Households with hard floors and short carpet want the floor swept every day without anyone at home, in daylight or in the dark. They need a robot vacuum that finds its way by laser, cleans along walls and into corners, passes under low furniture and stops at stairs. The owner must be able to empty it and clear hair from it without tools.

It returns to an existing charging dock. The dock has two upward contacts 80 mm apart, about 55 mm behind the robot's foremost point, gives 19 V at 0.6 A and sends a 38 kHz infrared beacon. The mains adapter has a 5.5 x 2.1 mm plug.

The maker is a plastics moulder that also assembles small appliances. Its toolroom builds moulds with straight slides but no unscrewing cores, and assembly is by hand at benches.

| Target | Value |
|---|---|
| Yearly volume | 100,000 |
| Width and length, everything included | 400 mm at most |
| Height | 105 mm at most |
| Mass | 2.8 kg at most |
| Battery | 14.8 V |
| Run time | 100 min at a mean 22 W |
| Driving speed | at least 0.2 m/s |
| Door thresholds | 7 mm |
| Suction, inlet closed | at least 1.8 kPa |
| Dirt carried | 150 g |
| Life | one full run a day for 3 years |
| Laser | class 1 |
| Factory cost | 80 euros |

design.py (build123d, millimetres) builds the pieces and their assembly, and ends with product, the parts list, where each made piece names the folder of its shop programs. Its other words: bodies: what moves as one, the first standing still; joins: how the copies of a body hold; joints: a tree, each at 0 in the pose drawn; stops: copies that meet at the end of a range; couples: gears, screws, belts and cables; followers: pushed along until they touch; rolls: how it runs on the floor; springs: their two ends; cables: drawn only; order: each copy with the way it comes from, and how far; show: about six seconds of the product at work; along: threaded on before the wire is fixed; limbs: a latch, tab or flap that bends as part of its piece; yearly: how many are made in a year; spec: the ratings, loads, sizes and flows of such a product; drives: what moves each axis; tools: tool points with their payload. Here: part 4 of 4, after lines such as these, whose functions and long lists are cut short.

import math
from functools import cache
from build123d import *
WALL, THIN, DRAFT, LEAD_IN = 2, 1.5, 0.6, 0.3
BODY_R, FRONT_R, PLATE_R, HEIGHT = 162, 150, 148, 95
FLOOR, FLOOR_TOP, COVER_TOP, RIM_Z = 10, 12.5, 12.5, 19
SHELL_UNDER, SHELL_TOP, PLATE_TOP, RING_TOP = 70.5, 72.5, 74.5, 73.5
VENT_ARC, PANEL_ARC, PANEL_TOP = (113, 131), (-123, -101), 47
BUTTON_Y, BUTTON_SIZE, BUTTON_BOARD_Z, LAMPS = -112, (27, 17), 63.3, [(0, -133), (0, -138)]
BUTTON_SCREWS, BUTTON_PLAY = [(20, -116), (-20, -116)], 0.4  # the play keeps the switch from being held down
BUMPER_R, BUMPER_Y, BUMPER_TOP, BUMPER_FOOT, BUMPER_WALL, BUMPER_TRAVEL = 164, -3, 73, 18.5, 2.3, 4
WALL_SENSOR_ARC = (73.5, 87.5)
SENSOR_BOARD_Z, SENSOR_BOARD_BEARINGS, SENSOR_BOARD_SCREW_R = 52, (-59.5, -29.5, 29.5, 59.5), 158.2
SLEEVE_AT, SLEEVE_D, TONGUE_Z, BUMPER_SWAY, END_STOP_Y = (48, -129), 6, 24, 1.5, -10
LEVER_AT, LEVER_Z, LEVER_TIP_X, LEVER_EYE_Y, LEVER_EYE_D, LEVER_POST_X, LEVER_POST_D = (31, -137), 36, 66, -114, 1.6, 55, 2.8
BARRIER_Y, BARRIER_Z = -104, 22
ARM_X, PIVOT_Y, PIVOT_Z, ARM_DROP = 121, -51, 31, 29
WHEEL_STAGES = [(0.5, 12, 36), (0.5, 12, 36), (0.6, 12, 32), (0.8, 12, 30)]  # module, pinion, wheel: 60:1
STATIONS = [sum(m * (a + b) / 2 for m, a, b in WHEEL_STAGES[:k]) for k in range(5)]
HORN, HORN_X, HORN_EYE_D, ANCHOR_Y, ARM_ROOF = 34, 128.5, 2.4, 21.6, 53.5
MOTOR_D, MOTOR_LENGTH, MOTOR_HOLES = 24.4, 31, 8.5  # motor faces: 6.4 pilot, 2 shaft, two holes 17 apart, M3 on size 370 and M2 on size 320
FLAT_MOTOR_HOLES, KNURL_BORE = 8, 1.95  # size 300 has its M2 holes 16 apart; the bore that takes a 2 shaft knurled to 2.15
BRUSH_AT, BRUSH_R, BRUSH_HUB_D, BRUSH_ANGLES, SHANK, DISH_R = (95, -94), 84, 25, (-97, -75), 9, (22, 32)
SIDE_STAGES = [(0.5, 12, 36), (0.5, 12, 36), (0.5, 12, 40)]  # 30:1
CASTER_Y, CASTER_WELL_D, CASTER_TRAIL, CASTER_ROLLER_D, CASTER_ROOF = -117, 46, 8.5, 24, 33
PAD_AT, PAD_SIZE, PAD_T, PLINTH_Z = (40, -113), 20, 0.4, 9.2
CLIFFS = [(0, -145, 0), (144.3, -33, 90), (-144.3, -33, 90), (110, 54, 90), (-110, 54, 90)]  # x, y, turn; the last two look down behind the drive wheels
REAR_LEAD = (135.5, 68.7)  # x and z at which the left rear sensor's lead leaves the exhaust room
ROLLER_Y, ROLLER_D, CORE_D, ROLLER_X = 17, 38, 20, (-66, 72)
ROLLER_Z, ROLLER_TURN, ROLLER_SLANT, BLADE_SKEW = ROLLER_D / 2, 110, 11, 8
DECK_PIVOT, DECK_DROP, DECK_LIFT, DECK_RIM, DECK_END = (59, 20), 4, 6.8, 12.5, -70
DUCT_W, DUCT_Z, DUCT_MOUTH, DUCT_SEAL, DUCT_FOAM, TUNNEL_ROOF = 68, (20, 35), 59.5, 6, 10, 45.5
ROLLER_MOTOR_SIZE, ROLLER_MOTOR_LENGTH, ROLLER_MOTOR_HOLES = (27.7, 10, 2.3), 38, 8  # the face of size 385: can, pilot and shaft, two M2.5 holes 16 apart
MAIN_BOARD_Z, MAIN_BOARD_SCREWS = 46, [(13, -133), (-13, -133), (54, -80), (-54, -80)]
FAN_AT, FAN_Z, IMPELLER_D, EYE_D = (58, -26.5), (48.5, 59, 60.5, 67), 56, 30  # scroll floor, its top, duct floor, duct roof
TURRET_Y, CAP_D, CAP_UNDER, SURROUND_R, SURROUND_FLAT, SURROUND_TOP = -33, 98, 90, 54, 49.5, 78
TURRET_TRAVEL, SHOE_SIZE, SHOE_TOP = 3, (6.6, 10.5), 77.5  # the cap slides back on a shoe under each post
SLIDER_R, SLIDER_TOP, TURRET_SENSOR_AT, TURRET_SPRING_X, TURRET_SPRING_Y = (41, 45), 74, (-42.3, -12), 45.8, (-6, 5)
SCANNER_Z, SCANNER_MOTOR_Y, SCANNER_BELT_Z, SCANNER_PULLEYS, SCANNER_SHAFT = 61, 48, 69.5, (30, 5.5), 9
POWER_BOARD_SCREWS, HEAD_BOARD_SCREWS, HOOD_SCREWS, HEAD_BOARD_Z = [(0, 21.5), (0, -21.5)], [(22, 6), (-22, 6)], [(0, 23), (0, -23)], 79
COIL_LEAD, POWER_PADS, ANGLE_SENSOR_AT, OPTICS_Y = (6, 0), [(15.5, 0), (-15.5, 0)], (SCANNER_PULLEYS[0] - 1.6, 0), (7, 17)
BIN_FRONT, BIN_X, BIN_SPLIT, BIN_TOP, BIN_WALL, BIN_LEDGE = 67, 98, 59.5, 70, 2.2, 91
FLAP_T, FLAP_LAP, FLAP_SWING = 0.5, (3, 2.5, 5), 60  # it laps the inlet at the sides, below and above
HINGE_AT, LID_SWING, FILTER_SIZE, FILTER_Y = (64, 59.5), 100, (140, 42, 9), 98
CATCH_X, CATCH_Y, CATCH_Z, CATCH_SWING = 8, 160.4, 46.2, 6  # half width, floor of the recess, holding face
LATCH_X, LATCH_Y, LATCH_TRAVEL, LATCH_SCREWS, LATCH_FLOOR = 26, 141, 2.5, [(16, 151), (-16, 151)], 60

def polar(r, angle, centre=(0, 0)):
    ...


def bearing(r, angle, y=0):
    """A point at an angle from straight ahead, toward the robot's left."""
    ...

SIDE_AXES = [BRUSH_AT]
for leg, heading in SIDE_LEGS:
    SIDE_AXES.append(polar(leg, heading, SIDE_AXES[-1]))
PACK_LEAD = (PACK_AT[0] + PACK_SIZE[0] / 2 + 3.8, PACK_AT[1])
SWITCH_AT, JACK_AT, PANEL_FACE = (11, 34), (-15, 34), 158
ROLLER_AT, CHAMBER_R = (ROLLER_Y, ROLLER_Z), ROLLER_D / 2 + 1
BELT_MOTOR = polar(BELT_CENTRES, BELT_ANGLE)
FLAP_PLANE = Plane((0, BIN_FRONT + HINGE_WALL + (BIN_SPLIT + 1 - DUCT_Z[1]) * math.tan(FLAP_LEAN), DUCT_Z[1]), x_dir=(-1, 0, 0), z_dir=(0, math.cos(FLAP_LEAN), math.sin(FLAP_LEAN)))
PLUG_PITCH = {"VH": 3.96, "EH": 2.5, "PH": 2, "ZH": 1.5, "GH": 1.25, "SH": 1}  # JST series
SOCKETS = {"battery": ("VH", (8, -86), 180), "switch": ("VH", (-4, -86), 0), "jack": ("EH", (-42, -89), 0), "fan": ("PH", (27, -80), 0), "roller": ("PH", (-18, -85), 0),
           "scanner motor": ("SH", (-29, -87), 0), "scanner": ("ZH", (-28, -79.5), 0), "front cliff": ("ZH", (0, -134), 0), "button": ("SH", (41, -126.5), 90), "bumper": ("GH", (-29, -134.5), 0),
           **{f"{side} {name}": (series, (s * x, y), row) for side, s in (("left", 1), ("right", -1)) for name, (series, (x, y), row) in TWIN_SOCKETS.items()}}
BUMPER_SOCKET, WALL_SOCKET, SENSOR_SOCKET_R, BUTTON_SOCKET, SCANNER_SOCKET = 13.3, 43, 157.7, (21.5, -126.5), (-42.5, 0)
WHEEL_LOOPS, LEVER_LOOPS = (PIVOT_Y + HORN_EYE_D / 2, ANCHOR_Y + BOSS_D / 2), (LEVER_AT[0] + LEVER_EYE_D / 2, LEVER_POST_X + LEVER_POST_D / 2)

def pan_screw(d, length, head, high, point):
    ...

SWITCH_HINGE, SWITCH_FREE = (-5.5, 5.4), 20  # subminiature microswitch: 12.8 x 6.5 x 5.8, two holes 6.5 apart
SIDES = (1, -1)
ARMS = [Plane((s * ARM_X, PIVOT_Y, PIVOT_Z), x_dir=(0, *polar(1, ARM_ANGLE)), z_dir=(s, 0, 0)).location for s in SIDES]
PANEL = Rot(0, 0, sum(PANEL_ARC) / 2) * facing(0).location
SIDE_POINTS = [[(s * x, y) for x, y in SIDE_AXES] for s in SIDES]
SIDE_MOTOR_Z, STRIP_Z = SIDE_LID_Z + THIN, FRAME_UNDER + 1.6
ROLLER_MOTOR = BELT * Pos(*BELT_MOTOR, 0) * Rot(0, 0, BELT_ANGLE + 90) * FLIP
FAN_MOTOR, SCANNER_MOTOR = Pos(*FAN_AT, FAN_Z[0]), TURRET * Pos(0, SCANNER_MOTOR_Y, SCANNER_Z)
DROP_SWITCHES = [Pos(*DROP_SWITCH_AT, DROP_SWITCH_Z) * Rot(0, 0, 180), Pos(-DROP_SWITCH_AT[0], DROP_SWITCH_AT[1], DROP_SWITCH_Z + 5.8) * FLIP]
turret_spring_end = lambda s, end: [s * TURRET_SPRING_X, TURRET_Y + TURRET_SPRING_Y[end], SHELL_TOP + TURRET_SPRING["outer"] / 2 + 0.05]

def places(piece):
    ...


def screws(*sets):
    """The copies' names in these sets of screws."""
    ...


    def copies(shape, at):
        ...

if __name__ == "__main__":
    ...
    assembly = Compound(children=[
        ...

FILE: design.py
        *copies(pan_screw(2, 4, 4, 1.6, 0.24), places("Motor screw")),  # Motor screw
        *copies(pan_screw(3, 5, 5.6, 2.4, 0.3), places("Large motor screw")),  # Large motor screw
        *copies(pan_screw(2.5, 5, 5, 2.1, 0.27), places("Roller motor screw")),  # Roller motor screw
    ])


# ---------------------------------------------------------------- the product

BLACK, WHITE, POM = "black plastic", "white plastic", "acetal (POM)"
MADE = {
    ("ABS", BLACK): "Chassis, Battery door, Deck surround, Left wheel cover, Right wheel cover, Vent grille, Switch panel, Retainer, Eye holder, Wall sensor housing, Left gear case, Right gear case, "
                    "Left gear lid, Right gear lid, Wheel hub, Deck, Belt case, Strip bar, Fan scroll, Fan cover, "
                    "Duct lid, Turret surround, Scanner base, Scanner rotor, Scanner hood",
    ("ABS", WHITE): "Top shell, Bumper, Turret cap",
    ("ABS", "#dfe1e2 plastic"): "Button, Latch",
    ("ABS", "#8f8c86 plastic"): "Roller core",
    ("ABS", "#e8c53a plastic"): "Roller frame",
    ("ABS", "#1479b8 plastic"): "Funnel plate, Vortex plate, Filter tray",
    ("PC", "#3b3743 plastic"): "Window",
    ("PC", "clear"): "Light guide",
    ("ABS", "clear"): "Bin, Bin lid",
    (POM, WHITE): "Sleeve, Left lever, Right lever, First gear, Third gear, Roller pulley, Roller plug, Scanner pulley",
    (POM, BLACK): "Caster cup, Turret slider, Left side base, Right side base, Left side lid, Right side lid",
    ("PA6", "#ece6d2 plastic"): "Motor pinion, Second gear, Axle gear, Brush gear, Bearing cap",
    ("PBT-GF30", BLACK): "Impeller",
    ("PA6", BLACK): "Brush hub, Caster roller, Belt cover",
    ("rubber NR", "#55565a rubber"): "Tyre",
    ("rubber NR", "#c9c0b2 rubber"): "Blade",
    ("rubber EPDM", "black rubber"): "Buffer, Floor strip, Inlet flap",
    ("foam", "dark grey foam"): "Duct gasket, Fan gasket, Exhaust gasket, Lid gasket",
    ("felt", "#c01420 felt"): "Felt pad, Felt washer",
    ("brass C260", "nickel"): "Charging pad",
    ("aluminium 5052-H32", "aluminium"): "Cap disc",
    ("cold-heading steel C10C", "zinc steel"): "Caster stem",
    ("cold-heading steel C10C", "blackened steel"): "Axle",
    ("spring steel", "steel"): "Wheel spring, Lever spring, Turret spring, Latch spring",
    ("FR4", "green"): "Main board, Button board, Power board, Head board",
    ("FR4", "black"): "Sensor board",
}
tapped = lambda d, at: [{"male": False, "d": d, "pitch": {2: 0.4, 2.5: 0.45, 3: 0.5}[d], "from": [s * at, 0, 0], "to": [s * at, 0, -1.5 - d]} for s in SIDES]
MOTORS = {
    "Wheel motor": ("DC motor 370, 14.4 V 3 W, 4500 rpm, 4.5 mN m rated, 1.3 A stalled, with Hall encoder and knurled shaft", 56, tapped(3, MOTOR_HOLES)),
    "Side motor": ("DC motor 320, 14.4 V 1 W, 4800 rpm, 1.4 mN m rated, with knurled shaft", 30, tapped(2, MOTOR_HOLES)),
    "Roller motor": ("DC motor 385, 14.4 V 6 W, 4000 rpm, 13 mN m rated, 2 A stalled", 70, tapped(2.5, ROLLER_MOTOR_HOLES)),
    "Fan motor": ("brushless motor with driver, 14.4 V 18 W, 19000 rpm, 7 mN m rated, with knurled shaft", 48, tapped(2, MOTOR_HOLES)),
    "Scanner motor": ("DC motor 300, 5 V 0.4 W, 1800 rpm, 0.8 mN m rated, with knurled shaft", 21, tapped(2, FLAT_MOTOR_HOLES)),
}
unit = lambda name, grams, finish=BLACK, material="ABS": {"bought": name, "grams": grams, "finish": finish, "material": material}
BOUGHT = {
    **{name: {**unit(kind, grams, "steel", "steel"), "threads": threads} for name, (kind, grams, threads) in MOTORS.items()},
    **{name + " rotor": unit(kind, 0.5, "steel", "steel") for name, (kind, *_) in MOTORS.items()},
    **{name: {"bought": kind} for name, kind in {
        "Screw": "TAPPING 2.2x8", "Short screw": "TAPPING 2.2x6.5", "Post screw": "TAPPING 2.2x13", "Belt case screw": "TAPPING 2.2x19", "Case screw": "TAPPING 2.9x9.5",
        "Switch screw": "TAPPING 2x10", "Motor screw": "ISO7045 M2x4", "Large motor screw": "ISO7045 M3x5", "Roller motor screw": "ISO7045 M2.5x5",
        "Washer": "ISO7089 M2.5", "Gear pin": "ISO2338 2x14", "Long gear pin": "ISO2338 2x20",
        "Caster pin": "ISO2338 2.5x26", "Wheel bearing": "BEARING 685", "Wheel bearing ring": "BEARING 685", "Roller bearing": "BEARING 688", "Roller bearing ring": "BEARING 688",
        "Scanner bearing": "BEARING 6804", "Scanner bearing ring": "BEARING 6804", "Main switch": "SWITCH rocker", "Charging socket": "JACK 5.5x2.1", "Socket nut": "ISO4035 M8x1"}.items()},
    "Battery": unit("Li-ion battery pack 4S1P 18650, 14.8 V 2900 mAh, with protection board, thermistor, blade connector and pull loop", 200, "blue plastic"),
    "Battery socket": unit("snap-in battery connector, 3 blades at 3.5, 7 A", 1), "Hinge pin": unit("stainless steel pin 2 x 56, knurled at one end", 1.4, "steel", "stainless steel 304"),
    "Cliff sensor": unit("infrared reflective sensor module 3.3 V", 2), "Wall sensor": unit("infrared reflective distance sensor 3.3 V", 1),
    "Light barrier": unit("slotted photo-interrupter 3.3 V with lug and lead", 1), "Angle sensor": unit("miniature photo-interrupter 3.3 V", 0.2),
    "Drop switch": unit("microswitch 12.8 x 5.8 with hinge lever, 30 V 0.1 A", 0.6), "Drop lever": unit("microswitch 12.8 x 5.8 with hinge lever, 30 V 0.1 A", 0.1, "steel", "steel"),
    "Start switch": unit("tactile switch 6 x 6 x 4.3", 0.3), "Start plunger": unit("tactile switch 6 x 6 x 4.3", 0.05),
    "Optics": unit("triangulation optics 3.3 V: class 1 laser diode 785 nm, and line sensor with lens", 14),
    "Link receiver": unit("infrared phototransistor 3 mm", 0.1),
    "Top plate": unit("toughened glass 2, edges ground, printed on its back", 294, "#e6ebee paint", "glass"),
    "Power coil": unit("wireless power coil 18 mm, 12 uH, on ferrite", 2, "copper", "copper"),
    "Motor pulley": unit("timing pulley S1.5M, 15 teeth, bore 2.3", 1.8, "brass", "brass"),
    "Roller belt": unit("toothed belt S1.5M 123 x 4", 0.6, "black rubber", "rubber"), "Scanner belt": unit("round belt 65 x 1.5", 0.4, "black rubber", "rubber"),
    "Bristle tuft": unit("tuft of nylon bristles 0.15 x 66", 0.6, BLACK, "PA6"), "Bristle row": unit("nylon strip brush, 9 high", 2, "#2a2a2c plastic", "PA6"),
    "Grommet": unit("rubber grommet 8 x 4.5, bore 4.4, for a 6.4 hole in 1.5", 0.15, "black rubber", "rubber"),
    "Mesh": unit("polyester filter mesh", 1, WHITE, "fabric"), "Filter": unit("pleated H12 air filter 140 x 42 x 9", 14, "white", "card"),
}

X, Y, Z = [1, 0, 0], [0, 1, 0], [0, 0, 1]
HANDS = list(enumerate(("Left", "Right")))
copy = lambda piece, *numbers: [f"{piece}-{n}" for n in numbers]
one = lambda *pieces: [f"{piece}-1" for piece in pieces]
point = lambda place: list(place.position)
hinge = lambda name, on, at, axis, **more: {"name": name, "type": "hinge", "on": on, "moves": name, "at": list(at), "axis": axis, **more}
slide = lambda name, on, at, axis, low, high, **more: {"name": name, "type": "slide", "on": on, "moves": name, "at": list(at), "axis": axis, "range": [low, high], **more}
put = lambda copies, way, travel, **more: {"put": [copies] if isinstance(copies, str) else copies, "from": list(way), "travel": travel, **more}
first = lambda name: {"put": [name]}
ABOVE, BELOW, AHEAD, BEHIND, LEFT, RIGHT = (0, 0, 1), (0, 0, -1), (0, -1, 0), (0, 1, 0), (1, 0, 0), (-1, 0, 0)

bodies = {
    "frame": one("Chassis"),
    "bumper": one("Bumper", "Eye holder", "Window", "Buffer", "Retainer", "Wall sensor housing", "Wall sensor", "Sensor board") + screws("retainer", "sensor board"),
    "turret": one("Turret slider", "Turret cap", "Cap disc") + screws("posts"),
    "button": one("Button"), "start switch": one("Start plunger"),
    "caster": one("Caster cup", "Caster pin", "Caster stem"), "caster roller": one("Caster roller"),
    "deck": one("Deck", "Belt case", "Belt cover", "Roller motor", "Roller belt", "Roller bearing", "Felt washer", "Bearing cap", "Roller frame", "Floor strip", "Strip bar", "Duct gasket")
            + copy("Felt pad", 1, 2) + screws("belt cover", "belt case", "roller motor", "strip"),
    "roller": one("Roller core", "Roller plug", "Roller pulley", "Roller bearing ring") + copy("Blade", 1, 2, 3, 4) + copy("Bristle row", 1, 2),
    "roller motor": one("Roller motor rotor", "Motor pulley"),
    "fan": one("Impeller", "Fan motor rotor"),
    "scanner": one("Scanner rotor", "Scanner hood", "Scanner bearing", "Head board", "Optics") + ["Power coil-2"] + screws("head board", "hood"),
    "scanner motor": one("Scanner motor rotor", "Scanner pulley"),
    "bin": one("Bin", "Hinge pin", "Inlet flap", "Funnel plate", "Vortex plate", "Filter tray", "Lid gasket", "Mesh", "Filter") + screws("tray"), "lid": one("Bin lid", "Latch spring"),
    "latch": one("Latch") + copy("Washer", 3, 4) + screws("latch"),
}

joints = [
    slide("bumper", "frame", (0, SLEEVE_AT[1], TONGUE_Z), Y, 0, BUMPER_TRAVEL),  # it also gives 1.5 to either side in its slots, and yaws by as much
    slide("turret", "frame", (0, TURRET_Y, SLIDER_TOP), Y, 0, TURRET_TRAVEL),
    slide("button", "frame", (0, BUTTON_Y, SHELL_TOP), Z, -0.3, BUTTON_PLAY, holds_by="hand"),
    slide("start switch", "frame", (0, BUTTON_Y, BUTTON_BOARD_Z + 4), Z, -0.3, 0),
    hinge("caster", "frame", (0, CASTER_Y, CASTER_ROOF + 4), Z), hinge("caster roller", "caster", (0, CASTER_Y - CASTER_TRAIL, CASTER_ROLLER_D / 2), X),
    # The duct gasket is squeezed by a quarter on a flat floor, and along its upper edge by half when the deck rides right up
    hinge("deck", "frame", (0, *DECK_PIVOT), [-1, 0, 0], range=[-DECK_DROP, DECK_LIFT], holds_by="load", lifted=True),
    hinge("roller", "deck", (0, *ROLLER_AT), X), hinge("roller motor", "deck", point(ROLLER_MOTOR), X),
    hinge("fan", "frame", point(FAN_MOTOR), [0, 0, 1]),
    hinge("scanner", "frame", (0, TURRET_Y, SCANNER_BELT_Z), Z), hinge("scanner motor", "frame", point(SCANNER_MOTOR), Z),
    slide("bin", "frame", (0, BIN_FRONT + 25, FLOOR_TOP), Y, 0, 115, comes_out=True, after={"latch": -LATCH_TRAVEL}),
    hinge("lid", "bin", (0, *HINGE_AT), X, range=[0, LID_SWING], holds_by=one("Bin lid", "Bin"), after={"bin": 115, "lid catch": CATCH_SWING}),
    slide("latch", "lid", (0, LATCH_SCREWS[0][1], LATCH_FLOOR), Z, -LATCH_TRAVEL, 0),
]
limbs = [{"name": "lid catch", "of": "Bin lid-1", "box": [[-CATCH_X - 0.5, CATCH_Y, CATCH_Z - 3], [CATCH_X + 0.5, CATCH_Y + 2, BIN_SPLIT - 0.5]],
          "at": [0, CATCH_Y + 0.8, BIN_SPLIT - 0.5], "axis": X, "range": [0, CATCH_SWING]},
         {"name": "inlet flap", "of": "Inlet flap-1", "box": [[-DUCT_W, BIN_FRONT, FLOOR], [DUCT_W, BIN_FRONT + 10, DUCT_Z[1]]], "at": list(FLAP_PLANE.origin), "axis": X, "range": [0, FLAP_SWING]}]
stop = lambda joint, at, *between: {"joint": joint, "at": at, "between": list(between)}
stops = [
    stop("bumper", 0, *one("Retainer", "Sleeve")), stop("bumper", BUMPER_TRAVEL, *one("Retainer", "Chassis")),
    *[stop("turret", end, *one("Turret slider", "Turret surround")) for end in (0, TURRET_TRAVEL)],
    stop("button", BUTTON_PLAY, *one("Button", "Top shell")), stop("button", -0.3, *one("Button", "Start plunger")),
    stop("deck", -DECK_DROP, *one("Deck", "Deck surround")), stop("deck", DECK_LIFT, *one("Deck", "Chassis")),
    stop("bin", 0, *one("Bin", "Chassis")), stop("lid", 0, *one("Bin lid", "Bin")), stop("lid", LID_SWING, *one("Bin lid", "Bin")),
    stop("latch", 0, "Washer-3", "Bin lid-1"), stop("latch", -LATCH_TRAVEL, *one("Latch", "Bin lid")),
]
couples = [
    {"follows": "roller motor", "drive": "roller", "between": one("Motor pulley", "Roller pulley"), "belt": "Roller belt-1"},
    {"follows": "scanner motor", "drive": "scanner", "between": one("Scanner pulley", "Scanner rotor"), "belt": "Scanner belt-1"},
]
drive = lambda joint, motor, n, rated, peak, rpm: {"joint": joint, "by": [f"{motor}-{n}", f"{motor} rotor-{n}"], "rated": rated, "peak": peak, "speed": 6 * rpm, "brake": False}
drives = [drive("roller", "Roller motor", 1, 0.036, 0.12, 1200), drive("fan", "Fan motor", 1, 0.007, 0.012, 19000), drive("scanner", "Scanner motor", 1, 0.004, 0.012, 330)]
followers = [{"joint": "start switch", "between": one("Start plunger", "Button"), "toward": 1}]
springs = [{"copy": "Latch spring-1", "from": ["lid", [0, LATCH_SCREWS[0][1], LATCH_FLOOR + THIN]], "to": ["latch", [0, LATCH_SCREWS[0][1], PLATE_TOP - 1.6]]}]
springs += [{"copy": f"Turret spring-{n}", "from": ["turret", turret_spring_end(s, 0)], "to": ["frame", turret_spring_end(s, 1)]} for n, s in enumerate(SIDES, 1)]
joins = [one(a, b) + [how] for a, b, how in (
    ("Top plate", "Top shell", "glue"), ("Light guide", "Top shell", "glue"), ("Vent grille", "Top shell", "glue"), ("Switch panel", "Top shell", "glue"),
    ("Main switch", "Switch panel", "snap"), ("Battery socket", "Chassis", "snap"), ("Start switch", "Button board", "solder"), ("Cap disc", "Turret cap", "glue"),
    ("Eye holder", "Bumper", "glue"), ("Window", "Bumper", "glue"), ("Buffer", "Bumper", "glue"), ("Wall sensor housing", "Bumper", "glue"), ("Wall sensor", "Wall sensor housing", "glue"),
    ("Caster pin", "Caster cup", "snap"), ("Caster stem", "Caster cup", "press"),
    ("Roller bearing", "Belt case", "press"), ("Roller bearing ring", "Roller pulley", "press"), ("Motor pulley", "Roller motor rotor", "press"), ("Felt washer", "Belt case", "glue"),
    ("Roller plug", "Roller core", "press"), ("Roller frame", "Deck", "snap"), ("Duct gasket", "Deck", "glue"),
    ("Impeller", "Fan motor rotor", "press"), ("Duct lid", "Fan cover", "weld"), ("Fan cover", "Fan scroll", "weld"), ("Fan gasket", "Fan cover", "glue"), ("Exhaust gasket", "Fan cover", "glue"),
    ("Scanner bearing", "Scanner rotor", "press"), ("Scanner bearing ring", "Scanner base", "press"), ("Scanner pulley", "Scanner motor rotor", "press"),
    ("Optics", "Head board", "solder"), ("Angle sensor", "Power board", "solder"), ("Power coil", "Scanner base", "glue"), ("Link receiver", "Scanner base", "glue"),
    ("Hinge pin", "Bin", "press"), ("Inlet flap", "Bin", "glue"), ("Funnel plate", "Vortex plate", "weld"),
    ("Lid gasket", "Filter tray", "glue"), ("Mesh", "Filter tray", "glue"), ("Filter", "Filter tray", "press"))]
joins += [["Angle sensor-2", "Power board-1", "solder"], ["Grommet-1", "Fan cover-1", "snap"], ["Grommet-2", "Fan cover-1", "snap"], ["Grommet-3", "Chassis-1", "snap"]]
joins += [["Power coil-2", "Scanner rotor-1", "glue"]] + [[name, "Roller core-1", "glue"] for name in copy("Blade", 1, 2, 3, 4) + copy("Bristle row", 1, 2)]
benches = []

for k, hand in HANDS:
    s, n, side = SIDES[k], k + 1, hand.lower()
    case, lid, base, top, lever = one(*(f"{hand} {name}" for name in ("gear case", "gear lid", "side base", "side lid", "lever")))
    outboard, inboard = (s, 0, 0), (-s, 0, 0)
    arm_train = [(f"{side} wheel", f"Axle gear-{n}"), (f"{side} third gear", f"Third gear-{n}"), (f"{side} second gear", f"Second gear-{n}"), (f"{side} first gear", f"First gear-{n}"), (f"{side} wheel motor", f"Motor pinion-{n}")]
    side_train = [(f"{side} brush", f"Brush gear-{n}"), (f"{side} brush idler", f"First gear-{n + 4}"), (f"{side} brush reducer", f"First gear-{n + 2}"), (f"{side} brush motor", f"Motor pinion-{n + 2}")]
    outer, inner = copy("Wheel bearing", 2 * k + 1, 2 * k + 2), copy("Wheel bearing ring", 2 * k + 1, 2 * k + 2)
    pins, side_pins = copy("Gear pin", 2 * k + 1, 2 * k + 2) + copy("Long gear pin", n), copy("Gear pin", 2 * k + 5, 2 * k + 6)
    tufts = copy("Bristle tuft", *range(3 * k + 1, 3 * k + 4))
    bodies |= {name: [gear] for name, gear in arm_train + side_train}
    bodies[f"{side} arm"] = [case, lid, f"Wheel motor-{n}", *outer, *pins, *screws(f"arm {k}", f"wheel motor {k}")]
    bodies[f"{side} wheel"] += [f"Wheel hub-{n}", f"Tyre-{n}", f"Axle-{n}", *inner]
    bodies[f"{side} wheel motor"] += [f"Wheel motor rotor-{n}"]
    bodies[f"{side} brush"] += [f"Brush hub-{n}", *tufts]
    bodies[f"{side} brush motor"] += [f"Side motor rotor-{n}"]
    bodies |= {f"{side} lever": [lever], f"{side} drop switch": [f"Drop lever-{n}"]}
    joints += [hinge(f"{side} arm", "frame", (s * (ARM_X - 12), PIVOT_Y, PIVOT_Z), [-1, 0, 0], range=[0, ARM_DROP], lifted=True),
               hinge(f"{side} lever", "frame", (s * LEVER_AT[0], LEVER_AT[1], LEVER_Z), [0, 0, s], range=[0, 9]),
               hinge(f"{side} drop switch", "frame", point(DROP_SWITCHES[k] * Pos(*SWITCH_HINGE, 2.9)), [0, 0, -s], range=[0, SWITCH_FREE - 1])]
    joints += [hinge(name, f"{side} arm", point(ARMS[k] * Pos(at, 0, 3)), X) for (name, _), at in zip(arm_train, STATIONS[::-1])]
    joints += [hinge(name, "frame", (*at, 20), Z) for (name, _), at in zip(side_train, SIDE_POINTS[k])]
    for train, stages in ((arm_train, WHEEL_STAGES), (side_train, SIDE_STAGES)):
        couples += [{"follows": b[0], "drive": a[0], "ratio": -wheel / small, "between": [b[1], a[1]]} for a, b, (_, small, wheel) in zip(train, train[1:], stages[::-1])]
    drives += [drive(f"{side} wheel", "Wheel motor", n, 0.2, 0.6, 75), drive(f"{side} brush", "Side motor", n, 0.03, 0.1, 160)]
    stops += [stop(f"{side} arm", 0, lid, "Chassis-1"), stop(f"{side} arm", ARM_DROP, case, "Chassis-1")]
    followers += [{"joint": f"{side} lever", "between": [lever, "Eye holder-1"], "toward": -1}, {"joint": f"{side} drop switch", "between": [f"Drop lever-{n}", case], "toward": -1}]
    springs += [{"copy": f"Wheel spring-{n}", "from": [f"{side} arm", [s * HORN_X, WHEEL_LOOPS[0], PIVOT_Z + HORN]], "to": ["frame", [s * HORN_X, WHEEL_LOOPS[1], PIVOT_Z + HORN]]},
                {"copy": f"Lever spring-{n}", "from": [f"{side} lever", [s * LEVER_LOOPS[0], LEVER_EYE_Y, LEVER_Z + 1.5]], "to": ["frame", [s * LEVER_LOOPS[1], LEVER_EYE_Y, LEVER_Z + 1.5]]}]
    joins += [[name, case, "press"] for name in outer + pins] + [[name, f"Axle-{n}", "press"] for name in inner + [f"Axle gear-{n}"]] + [[name, base, "press"] for name in side_pins]
    joins += [[name, f"Brush hub-{n}", "glue"] for name in tufts]
    joins += [[f"Tyre-{n}", f"Wheel hub-{n}", "snap"], [f"Motor pinion-{n}", f"Wheel motor rotor-{n}", "press"], [f"Motor pinion-{n + 2}", f"Side motor rotor-{n}", "press"],
              [f"Brush hub-{n}", f"Brush gear-{n}", "snap"], [f"Felt pad-{n}", "Roller frame-1", "glue"],
              [f"Charging pad-{n}", "Chassis-1", "stake"]]
    benches += [
        {"group": f"{side} wheel", "steps": [first(f"Wheel hub-{n}"), put(f"Tyre-{n}", outboard, 20), put(f"Axle-{n}", inboard, 35)]},
        # A tube through the empty outboard seat backs the first bearing's inner ring while the axle goes in; a flat ram then presses both rings of the second at once
        {"group": f"{side} arm", "steps": [
            first(case), put([outer[0], inner[0]], inboard, 25), put(pins, outboard, 12),
            put([f"Wheel motor-{n}", f"Wheel motor rotor-{n}"], inboard, 32), put(screws(f"wheel motor {k}"), outboard, 15), put(f"Motor pinion-{n}", outboard, 12),
            put(f"@{side} wheel", inboard, 45), put([outer[1], inner[1]], outboard, 15), *[put(gear, outboard, 18) for _, gear in arm_train[3::-1]], put(lid, outboard, 12), put(screws(f"arm {k}"), outboard, 16)]},
        {"group": f"{side} side motor", "steps": [first(top), put([f"Side motor-{n}", f"Side motor rotor-{n}"], ABOVE, 8), put(screws(f"side motor {k}"), BELOW, 8), put(f"Motor pinion-{n + 2}", BELOW, 6)]},
        {"group": f"{side} side drive", "steps": [first(base), put(side_pins, ABOVE, 15), *[put(gear, ABOVE, 24) for _, gear in side_train[:3]], put(f"@{side} side motor", ABOVE, 8), put(screws(f"side lid {k}"), ABOVE, 28)]},
        {"group": f"{side} brush", "steps": [first(f"Brush hub-{n}"), *[put(name, (*polar(1, BRUSH_ANGLES[k] + 120 * i), 0), 12) for i, name in enumerate(tufts)]]},
    ]

outward = lambda angle: (*bearing(1, angle), 0)
inward = lambda angle: outward(angle + 180)
roller_way = lambda angle: (0, *polar(1, ROLLER_TURN + angle))
order = benches + [
    {"group": "caster roller", "steps": [first("Caster roller-1"), put("Caster pin-1", LEFT, 26)]},
    {"group": "roller", "steps": [first("Roller core-1"), put(copy("Blade", 1, 2), roller_way(90), 8), put(copy("Blade", 3, 4), roller_way(270), 8), put("Bristle row-1", roller_way(0), 8),
                                  put("Bristle row-2", roller_way(180), 8), put("Roller plug-1", LEFT, 8), put("Bearing cap-1", LEFT, 10)]},
    {"group": "belt drive", "steps": [
        first("Belt case-1"), put(one("Roller bearing", "Roller bearing ring"), RIGHT, 16), put("Felt washer-1", LEFT, 5), put(one("Roller motor", "Roller motor rotor"), LEFT, 15),
        put(screws("roller motor"), RIGHT, 16), put("Motor pulley-1", RIGHT, 10), put("Roller pulley-1", RIGHT, 26), {"put": ["Roller belt-1"], "in_place": "wound"},
        put("Belt cover-1", RIGHT, 6), put(screws("belt cover"), RIGHT, 12)]},
    {"group": "deck", "steps": [first("Deck-1"), put("Duct gasket-1", BEHIND, 5), put("@belt drive", RIGHT, 36), put(screws("belt case"), RIGHT, 24)]},
    {"group": "frame", "steps": [first("Roller frame-1"), put("Floor strip-1", ABOVE, 18), put("Strip bar-1", ABOVE, 18), put(screws("strip"), BELOW, 9), put(copy("Felt pad", 1, 2), BELOW, 4)]},
    {"group": "intake", "steps": [first("Fan cover-1"), put("Duct lid-1", ABOVE, 5), put("Fan gasket-1", BEHIND, 5), put(copy("Grommet", 1, 2), ABOVE, 12)]},
    {"group": "fan", "steps": [first("Fan scroll-1"), put(one("Fan motor", "Fan motor rotor"), BELOW, 30), put(screws("fan motor"), ABOVE, 14), put("Impeller-1", ABOVE, 12),
                               put("@intake", ABOVE, 8), put("Exhaust gasket-1", LEFT, 5)]},
    {"group": "head", "steps": [first("Scanner rotor-1"), put("Power coil-2", BELOW, 14), put("Head board-1", ABOVE, 5), put("Optics-1", ABOVE, 5), put(screws("head board"), ABOVE, 16),
                                put("Scanner hood-1", ABOVE, 16), put(screws("hood"), BELOW, 16)]},
    {"group": "power board", "steps": [first("Power board-1"), put(copy("Angle sensor", 1, 2), ABOVE, 5)]},
    {"group": "scanner", "steps": [
        first("Scanner base-1"), put("Link receiver-1", BELOW, 20), put("@power board", ABOVE, 12), put(screws("power board"), ABOVE, 18), put("Power coil-1", ABOVE, 5),
        put(one("Scanner bearing", "Scanner bearing ring"), ABOVE, 10), put(one("Scanner motor", "Scanner motor rotor"), BELOW, 16), put(screws("scanner motor"), ABOVE, 16),
        put("Scanner pulley-1", ABOVE, 10), put("@head", ABOVE, 12), {"put": ["Scanner belt-1"], "in_place": "wound"}]},
    {"group": "button board", "steps": [first("Button board-1"), put(one("Start switch", "Start plunger"), ABOVE, 5)]},
    {"group": "turret", "steps": [first("Turret surround-1"), put("Turret slider-1", BELOW, 8), put(copy("Turret spring", 1, 2), BELOW, 12), put("Turret cap-1", ABOVE, 5),
                                  put("Cap disc-1", ABOVE, 4), put(screws("posts"), BELOW, 24)]},
    {"group": "top", "steps": [
        first("Top shell-1"), put("Top plate-1", ABOVE, 5), put("@turret", ABOVE, 12), put(screws("turret"), BELOW, 12),
        put("@scanner", BELOW, 75), put(screws("scanner"), BELOW, 12), put(one("Button", "Light guide"), BELOW, 20), put("@button board", BELOW, 15), put(screws("button board"), BELOW, 10),
        put(one("Vent grille", "Switch panel"), BELOW, 35), put(one("Main switch", "Charging socket"), outward(sum(PANEL_ARC) / 2), 24), put("Socket nut-1", inward(sum(PANEL_ARC) / 2), 14)]},
    {"group": "wall sensor", "steps": [first("Wall sensor housing-1"), put("Wall sensor-1", inward(sum(WALL_SENSOR_ARC) / 2), 6)]},
    {"group": "eyes", "steps": [first("Eye holder-1"), put("Sensor board-1", ABOVE, 5), put(screws("sensor board"), ABOVE, 9)]},
    {"group": "bumper", "steps": [first("Bumper-1"), put("@eyes", BELOW, 40), put(one("Window", "Buffer"), AHEAD, 170), put("@wall sensor", outward(sum(WALL_SENSOR_ARC) / 2), 22)]},
    {"group": "lid", "steps": [first("Bin lid-1"), put("Latch spring-1", ABOVE, 15), put("Latch-1", ABOVE, 16), put(copy("Washer", 3, 4), BELOW, 5), put(screws("latch"), BELOW, 10)]},
    {"group": "filter", "steps": [first("Vortex plate-1"), put("Funnel plate-1", BELOW, 14), put("Filter tray-1", ABOVE, 5), put(screws("tray"), BELOW, 12),
                                  put("Lid gasket-1", ABOVE, 5), put("Mesh-1", ABOVE, 15), put("Filter-1", ABOVE, 15)]},
    {"group": "bin", "steps": [first("Bin-1"), {"put": ["Inlet flap-1"], "path": [[0, 5, 0], [0, 0, 48]]}, put("@filter", ABOVE, 42),
                               put("@lid", ABOVE, 22), put("Hinge pin-1", LEFT, 60)]},
    first("Chassis-1"), put(copy("Charging pad", 1, 2), BELOW, 8), put(copy("Cliff sensor", 1, 2, 3, 4, 5), ABOVE, 60), put(screws("cliffs"), ABOVE, 60),
    put("Battery socket-1", BELOW, 50), put("Caster cup-1", BELOW, 26), put("Caster stem-1", ABOVE, 20),
    put("@left arm", BELOW, 65), put("@right arm", BELOW, 65), put(one("Left wheel cover", "Right wheel cover"), BELOW, 25), put(screws("wheel covers"), BELOW, 12),
    put("@left side drive", BELOW, 40), put("@right side drive", BELOW, 40), put(screws("side covers"), BELOW, 12),
    put("@deck", BELOW, 55), put("Deck surround-1", BELOW, 22), put(screws("surround"), BELOW, 12),
    *[put([f"Drop switch-{n}", f"Drop lever-{n}"], ABOVE, 24) for n in (1, 2)], put(screws("drop switches"), ABOVE, 28), put(copy("Wheel spring", 1, 2), ABOVE, 12),
    put("Grommet-3", ABOVE, 30), put("@fan", ABOVE, 45), put(copy("Washer", 5, 6), ABOVE, 12), put(screws("fan"), ABOVE, 20),
    put("Retainer-1", AHEAD, 160), put(copy("Sleeve", 1, 2), ABOVE, 45), put(screws("sleeves"), ABOVE, 45), put(copy("Light barrier", 1, 2), ABOVE, 45), put(screws("barriers"), ABOVE, 45),
    put(one("Left lever", "Right lever"), ABOVE, 40), put(copy("Washer", 1, 2), ABOVE, 30), put(screws("levers"), ABOVE, 35), put(copy("Lever spring", 1, 2), ABOVE, 35),
    put("Main board-1", ABOVE, 26), put(screws("main board"), ABOVE, 30),
    put("@bin", BEHIND, 115), put("@top", ABOVE, 56), put(screws("case"), BELOW, 58), put("@bumper", AHEAD, 170), put(screws("retainer"), BELOW, 18),
    put("Battery-1", BELOW, 45), put("Battery door-1", BELOW, 12), put(screws("door"), BELOW, 12),
    # What the user takes out for cleaning goes in last; the roller slips on to its dog at a slant and swings up
    {"put": ["@roller"], "turn": {"at": [ROLLER_X[0], ROLLER_Y, ROLLER_Z - 4], "axis": Y, "angle": ROLLER_SLANT}, "path": [[7, 0, -7 * math.tan(math.radians(ROLLER_SLANT))], [0, 0, -35]]},
    put("@frame", BELOW, 22), put("@caster roller", BELOW, 25), put("@left brush", BELOW, 12), put("@right brush", BELOW, 12),
]


CORE_COLOURS = ("red", "yellow", "blue", "white", "green", "orange", "grey", "brown")


def lead(d, cores, *way, start="frame", first_row=None, last_row=None, colour=None, bend=None):
    """A bundle of loose cores, d across, along straight runs with corners of 3.3 d radius or the bend given; it starts on the body named and stays on it for so many points.
    At a row of pins, given by its pitch and direction, the cores fan out."""
    start, count = (start, len(way)) if isinstance(start, str) else start
    way, stations = [Vector(p) for p in way], []
    runs = [(b - a).normalized() for a, b in zip(way, way[1:])]
    across = Plane((0, 0, 0), z_dir=runs[0]).x_dir
    for k, (corner, before, after) in enumerate(zip(way, runs[:1] + runs, runs + runs[-1:])):
        body, angle = start if k < count else "frame", before.get_angle(after)
        back = (bend or 3.3 * d) * math.tan(math.radians(angle) / 2)
        stations.append((body, corner - before * back, before, across))
        if back > 0.01:
            across = across.rotate(Axis((0, 0, 0), before.cross(after)), angle)
            stations.append((body, corner + after * back, after, across))
    core_d = d / (1 + 1 / math.sin(math.pi / cores)) if cores > 1 else d
    bundle = []
    for n, own_colour in enumerate((*(CORE_COLOURS * 2)[:cores - 1], "black")):
        offsets = [across.rotate(Axis((0, 0, 0), heading), 360 * n / cores) * (d - core_d) / 2 for _, _, heading, across in stations]
        for k, row in ((0, first_row), (-1, last_row)):
            if row:
                offsets[k] = Vector(polar((n - (cores - 1) / 2) * row[0], row[1]))
        through = [[body, [round(v, 2) for v in at + offset], [round(v, 3) for v in heading]] for (body, at, heading, _), offset in zip(stations, offsets)]
        bundle.append({"d": round(core_d, 1), "finish": f"{colour or own_colour} plastic", "through": through})
    return bundle


def to_main(socket, z, d, cores, *way, aside=0, **more):
    """A lead that ends by dropping from height z into its socket on the main board, so many pitches aside from its middle."""
    series, middle, row = SOCKETS[socket]
    at = polar(aside * PLUG_PITCH[series], row, middle)
    return lead(d, cores, *way, (*at, z), (*at, MAIN_BOARD_Z + 1.6), last_row=(PLUG_PITCH[series], row), **more)


on_panel = lambda at, depth, rise=0: tuple((PANEL * Pos(at[0], at[1] + rise, PANEL_FACE - depth)).position)
in_bumper = lambda r, angle, z: (*bearing(r, angle, BUMPER_Y), z)
in_turret = lambda at, z: (at[0], at[1] + TURRET_Y, z)
ROLLER_TAG = (DECK_END + ROLLER_MOTOR_LENGTH, ROLLER_Y + BELT_MOTOR[0], ROLLER_Z + BELT_MOTOR[1] + 8)

# Supply rails
#   VBAT  14.8 V, 5 A with the roller stalled, from the battery through its socket, the 5 A fuse and the main switch, which cuts every drive; VH plugs and AWG 20
#   DOCK  19 V within 5 %, 0.6 A, from the dock's pads or the socket; a charger IC holds 0.5 A, then 16.8 V, ends the charge, reads the pack's thermistor and wakes a flat pack
#         Their three EH plugs are wired alike, and each pad's lead fills only the way of its own pole
#   5 V   1 A, by the step-down converter from VBAT or DOCK, whichever is higher: scanner motor, buzzer and, through a switch, the scanner
#   3.3 V 0.5 A, from 5 V by the linear regulator: controller, mapping and radio module, gyro, button and, through a switch, the encoders and sensors
#   In standby the controller opens both switches and holds the radio module in reset
# Loads and inputs, each with the lead of that name, which ends in a keyed plug on the main board
#   wheel (2)        an H-bridge each, limited to 0.5 A, which is 0.6 N m at the wheel and spares the gears; the Hall encoder goes to a timer input
#   brush (2), roller    a low-side MOSFET, a diode and a shunt each; the controller stops a motor that is jammed
#                    The right side motor's lead is crossed at its tags, so that the two brushes turn against each other
#   scanner motor    a low-side MOSFET and a diode
#   fan              VBAT, speed input and tacho of its own driver; the speed input is held low while the controller is in reset
#   scanner          5 V; range data, angle pulses and the turret's light barrier, each pulled up to 3.3 V; the power board drives the coil
#   bumper           3.3 V, two pulsed lines to the ten lamps, five returns from their receivers, one from the wall sensor and two from the dock's beacon receivers
#   cliff (5), barrier (2), drop switch (2), button    controller inputs; a dropped wheel or the button stops the drives
# The leads of the top shell have loops of slack, so that it can be lifted and tilted before they are unplugged.
# The bumper's has a loop of 200, and its socket faces forward: it is plugged in while the bumper is held in front of the robot.
leads = [
    to_main("battery", 68.4, 3.9, 3, (PACK_LEAD[0], PACK_LEAD[1] - 5.9, 55), (8, -67.3, 55), (8, -74.3, 68.4), bend=7),
    to_main("switch", 68.5, 3.6, 2, on_panel(SWITCH_AT, 17), on_panel(SWITCH_AT, 25), (-127.6, 43, 51), (-119, 47, 68.5), (-95.6, 47, 68.5), (-95.6, -48, 68.5), (-34, -84, 68.5), bend=7.2),
    to_main("jack", 65, 2, 2, on_panel(JACK_AT, 13), on_panel(JACK_AT, 24), on_panel(JACK_AT, 24, 27), (-95.5, 53, 61), (-95.5, -42, 61), (-80, -52, 65)),
    to_main("fan", 62, 2.4, 4, (FAN_AT[0] - MOTOR_D / 2, FAN_AT[1], 31), (35, FAN_AT[1], 31), (35, -64, 31), (35, -64, 62)),
    to_main("roller", 62, 2.6, 2, ROLLER_TAG, (-19.5, *ROLLER_TAG[1:]), (-18, -66, 55.5), (-18, -73, 62), start=("deck", 1), bend=7),
    to_main("scanner motor", 61, 1.6, 2, in_turret((0, SCANNER_MOTOR_Y - MOTOR_D / 2), 52), (0, -9, 52), (17, -14, 54.5), (17, -29, 54.5), (-8, -40, 54.5), (-8, -66, 55.5), (-14, -74, 61)),
    to_main("scanner", 65.5, 2.2, 5, in_turret(SCANNER_SOCKET, 65.5), in_turret((-57, 0), 65.5), (-57, -13, 65.5), (-73, -13, 65.5), (-73, -41, 65.5), (-54, -60, 65.5),
            first_row=(PLUG_PITCH["GH"], -90)),
    to_main("front cliff", 58.5, 1.6, 3, (*CLIFFS[0][:2], FLOOR_TOP + 12), (*CLIFFS[0][:2], 58.5)),
    # The left rear sensor stands in the exhaust room, and its lead lies in a notch in the top of the room's front wall
    to_main("left rear cliff", REAR_LEAD[1], 1.6, 3, (*CLIFFS[3][:2], FLOOR_TOP + 12), (*CLIFFS[3][:2], 32), (REAR_LEAD[0], 52, 32), (REAR_LEAD[0], 52, REAR_LEAD[1]),
            (134, -53, REAR_LEAD[1]), (120, -72, REAR_LEAD[1])),
    to_main("right rear cliff", 57, 1.6, 3, (*CLIFFS[4][:2], FLOOR_TOP + 12), (*CLIFFS[4][:2], 57), (-95.5, 54, 57), (-95.5, -84, 57), (-51, -84, 57)),
    to_main("button", 66.5, 1.8, 5, (*BUTTON_SOCKET, 66.5), (31, BUTTON_SOCKET[1], 66.5), (31, -88, 67), (44, -88, 67), (44, -108, 67), first_row=(PLUG_PITCH["GH"], 90)),
    lead(3.9, 12, in_bumper(SENSOR_SOCKET_R, BUMPER_SOCKET, SENSOR_BOARD_Z), in_bumper(SENSOR_SOCKET_R, BUMPER_SOCKET, 32), *[in_bumper(153, angle, 32) for angle in (3, -9, -21)],
         (-75, -127.5, 32), (-75, -127.5, 49.8), (-48, -141, 49.8), (SOCKETS["bumper"][1][0], -147, 49.8), (SOCKETS["bumper"][1][0], -132, 49.8),
         start=("bumper", 2), first_row=(PLUG_PITCH["ZH"], 180 + BUMPER_SOCKET), last_row=(PLUG_PITCH["GH"], 0), bend=4.5),
    lead(1.6, 3, in_bumper(SENSOR_SOCKET_R, WALL_SOCKET, SENSOR_BOARD_Z), *[in_bumper(r, angle, 40) for r, angle in ((SENSOR_SOCKET_R, WALL_SOCKET), (155, 54), (155, 65), (152.8, 75), (153.2, 83.7))],
         start="bumper", first_row=(PLUG_PITCH["ZH"], 180 + WALL_SOCKET)),
    lead(1, 2, in_turret(COIL_LEAD, 73), in_turret(COIL_LEAD, 58), in_turret(POWER_PADS[0], 58), in_turret(POWER_PADS[0], SCANNER_Z + THIN), last_row=(2, 90)),
    lead(1, 2, in_turret((0, 0), 70.5), in_turret((0, 0), 58), in_turret(POWER_PADS[1], 58), in_turret(POWER_PADS[1], SCANNER_Z + THIN), last_row=(2, 90)),
    lead(1, 2, in_turret(COIL_LEAD, 76.7), in_turret(COIL_LEAD, HEAD_BOARD_Z), start="scanner", last_row=(1.7, 90)),
]
for s, side in zip(SIDES, ("left", "right")):
    flipped = lambda *way: [(s * x, y, z) for x, y, z in way]
    motor, (x, y, _), tab = SIDE_AXES[3], CLIFFS[1], (PAD_AT[0], PAD_AT[1] + 11.3)
    leads += [
        to_main(f"{side} wheel", 63, 2.6, 5, *flipped((ARM_X - MOTOR_LENGTH - 7.5, PIVOT_Y, PIVOT_Z), (73.5, PIVOT_Y, PIVOT_Z), (73.5, -75, PIVOT_Z), (73.5, -75, 63)), start=(f"{side} arm", 1)),
        to_main(f"{side} brush", 61, 2, 2, *flipped((motor[0] - 7, motor[1], SIDE_MOTOR_Z + 18), (motor[0] - 7, motor[1], 61))),
        to_main(f"{side} drop switch", 63, 1.6, 2, *flipped((135.5, -25.6, 53.9), (135.5, -22.7, 56.5), (135.5, -22.7, 65), (134.5, -34, 62.5), (134.5, -50, 59), (126, -70, 59), (100, -80, 63))),
        to_main(f"{side} cliff", 66, 1.6, 3, *flipped((x, y, FLOOR_TOP + 12), (x, y, 61), (138, -47, 64), (126, -69, 66), (100, -92, 66))),
        to_main(f"{side} barrier", 59, 1.6, 3, *flipped((LEVER_AT[0] + 3, BARRIER_Y - 3, 24), (46, BARRIER_Y - 3, 24), (54, -108, 32), (66.5, -110, 32), (66.5, -110, 59))),
        to_main(f"{side} pad", 59, 1.4, 1, *flipped((*tab, FLOOR_TOP + PAD_T), (*tab, 41), (65, -103, 41), (65, -103, 59)), aside=-s / 2, colour="red" if s > 0 else "black"),
    ]
cables = [core for bundle in leads for core in bundle]

product = {
    "name": "SilverCrest laser robot vacuum",
    "yearly": 100000,
    "pieces": {**{name: {"folder": name.lower().replace(" ", "_"), "material": material, "finish": finish} for (material, finish), names in MADE.items() for name in names.split(", ")}, **BOUGHT},
    "bodies": bodies, "joins": joins, "joints": joints, "stops": stops, "limbs": limbs, "couples": couples, "followers": followers, "springs": springs, "drives": drives, "cables": cables, "order": order,
    "tools": [{"on": "Bin-1", "at": [0, 95, 25], "payload_kg": 0.15}],
    "rolls": {"along": [0, -1, 0], "wheels": [["left wheel", "Tyre-1"], ["right wheel", "Tyre-2"], ["caster roller", "Caster roller-1"]]},
    "show": [
        {"move": {"scanner": 360, "fan": 720, "inlet flap": FLAP_SWING}, "seconds": 1},
        {"move": {"roll": 300, "scanner": 1440, "fan": 3600, "roller": 1440, "left brush": -720, "right brush": 720}, "seconds": 3, "steady": True},
        {"move": {"bumper": BUMPER_TRAVEL, "turret": TURRET_TRAVEL}, "seconds": 0.3},
        {"move": {"bumper": 0, "turret": 0, "roll": 220, "scanner": 1800}, "seconds": 0.9},
        {"move": {"inlet flap": 0, "latch": -LATCH_TRAVEL}, "seconds": 0.3},
        {"move": {"bin": 115}, "seconds": 0.8},
        {"move": {"lid catch": CATCH_SWING}, "seconds": 0.2},
        {"move": {"lid": 70}, "seconds": 0.6},
    ],
    "spec": {"size": [330, 330, HEIGHT], "grams": 2500, "volts": 14.8, "watts": 22, "run_hours": 1.67,
             "flows": [{"of": "air", "in": [0, 45, sum(DUCT_Z) / 2], "out": [*bearing(BODY_R - 8, sum(VENT_ARC) / 2 - 4), 33], "open": {"inlet flap": FLAP_SWING}, "bore": 6}]},
}
product["pieces"]["Charging pad"]["set"] = True
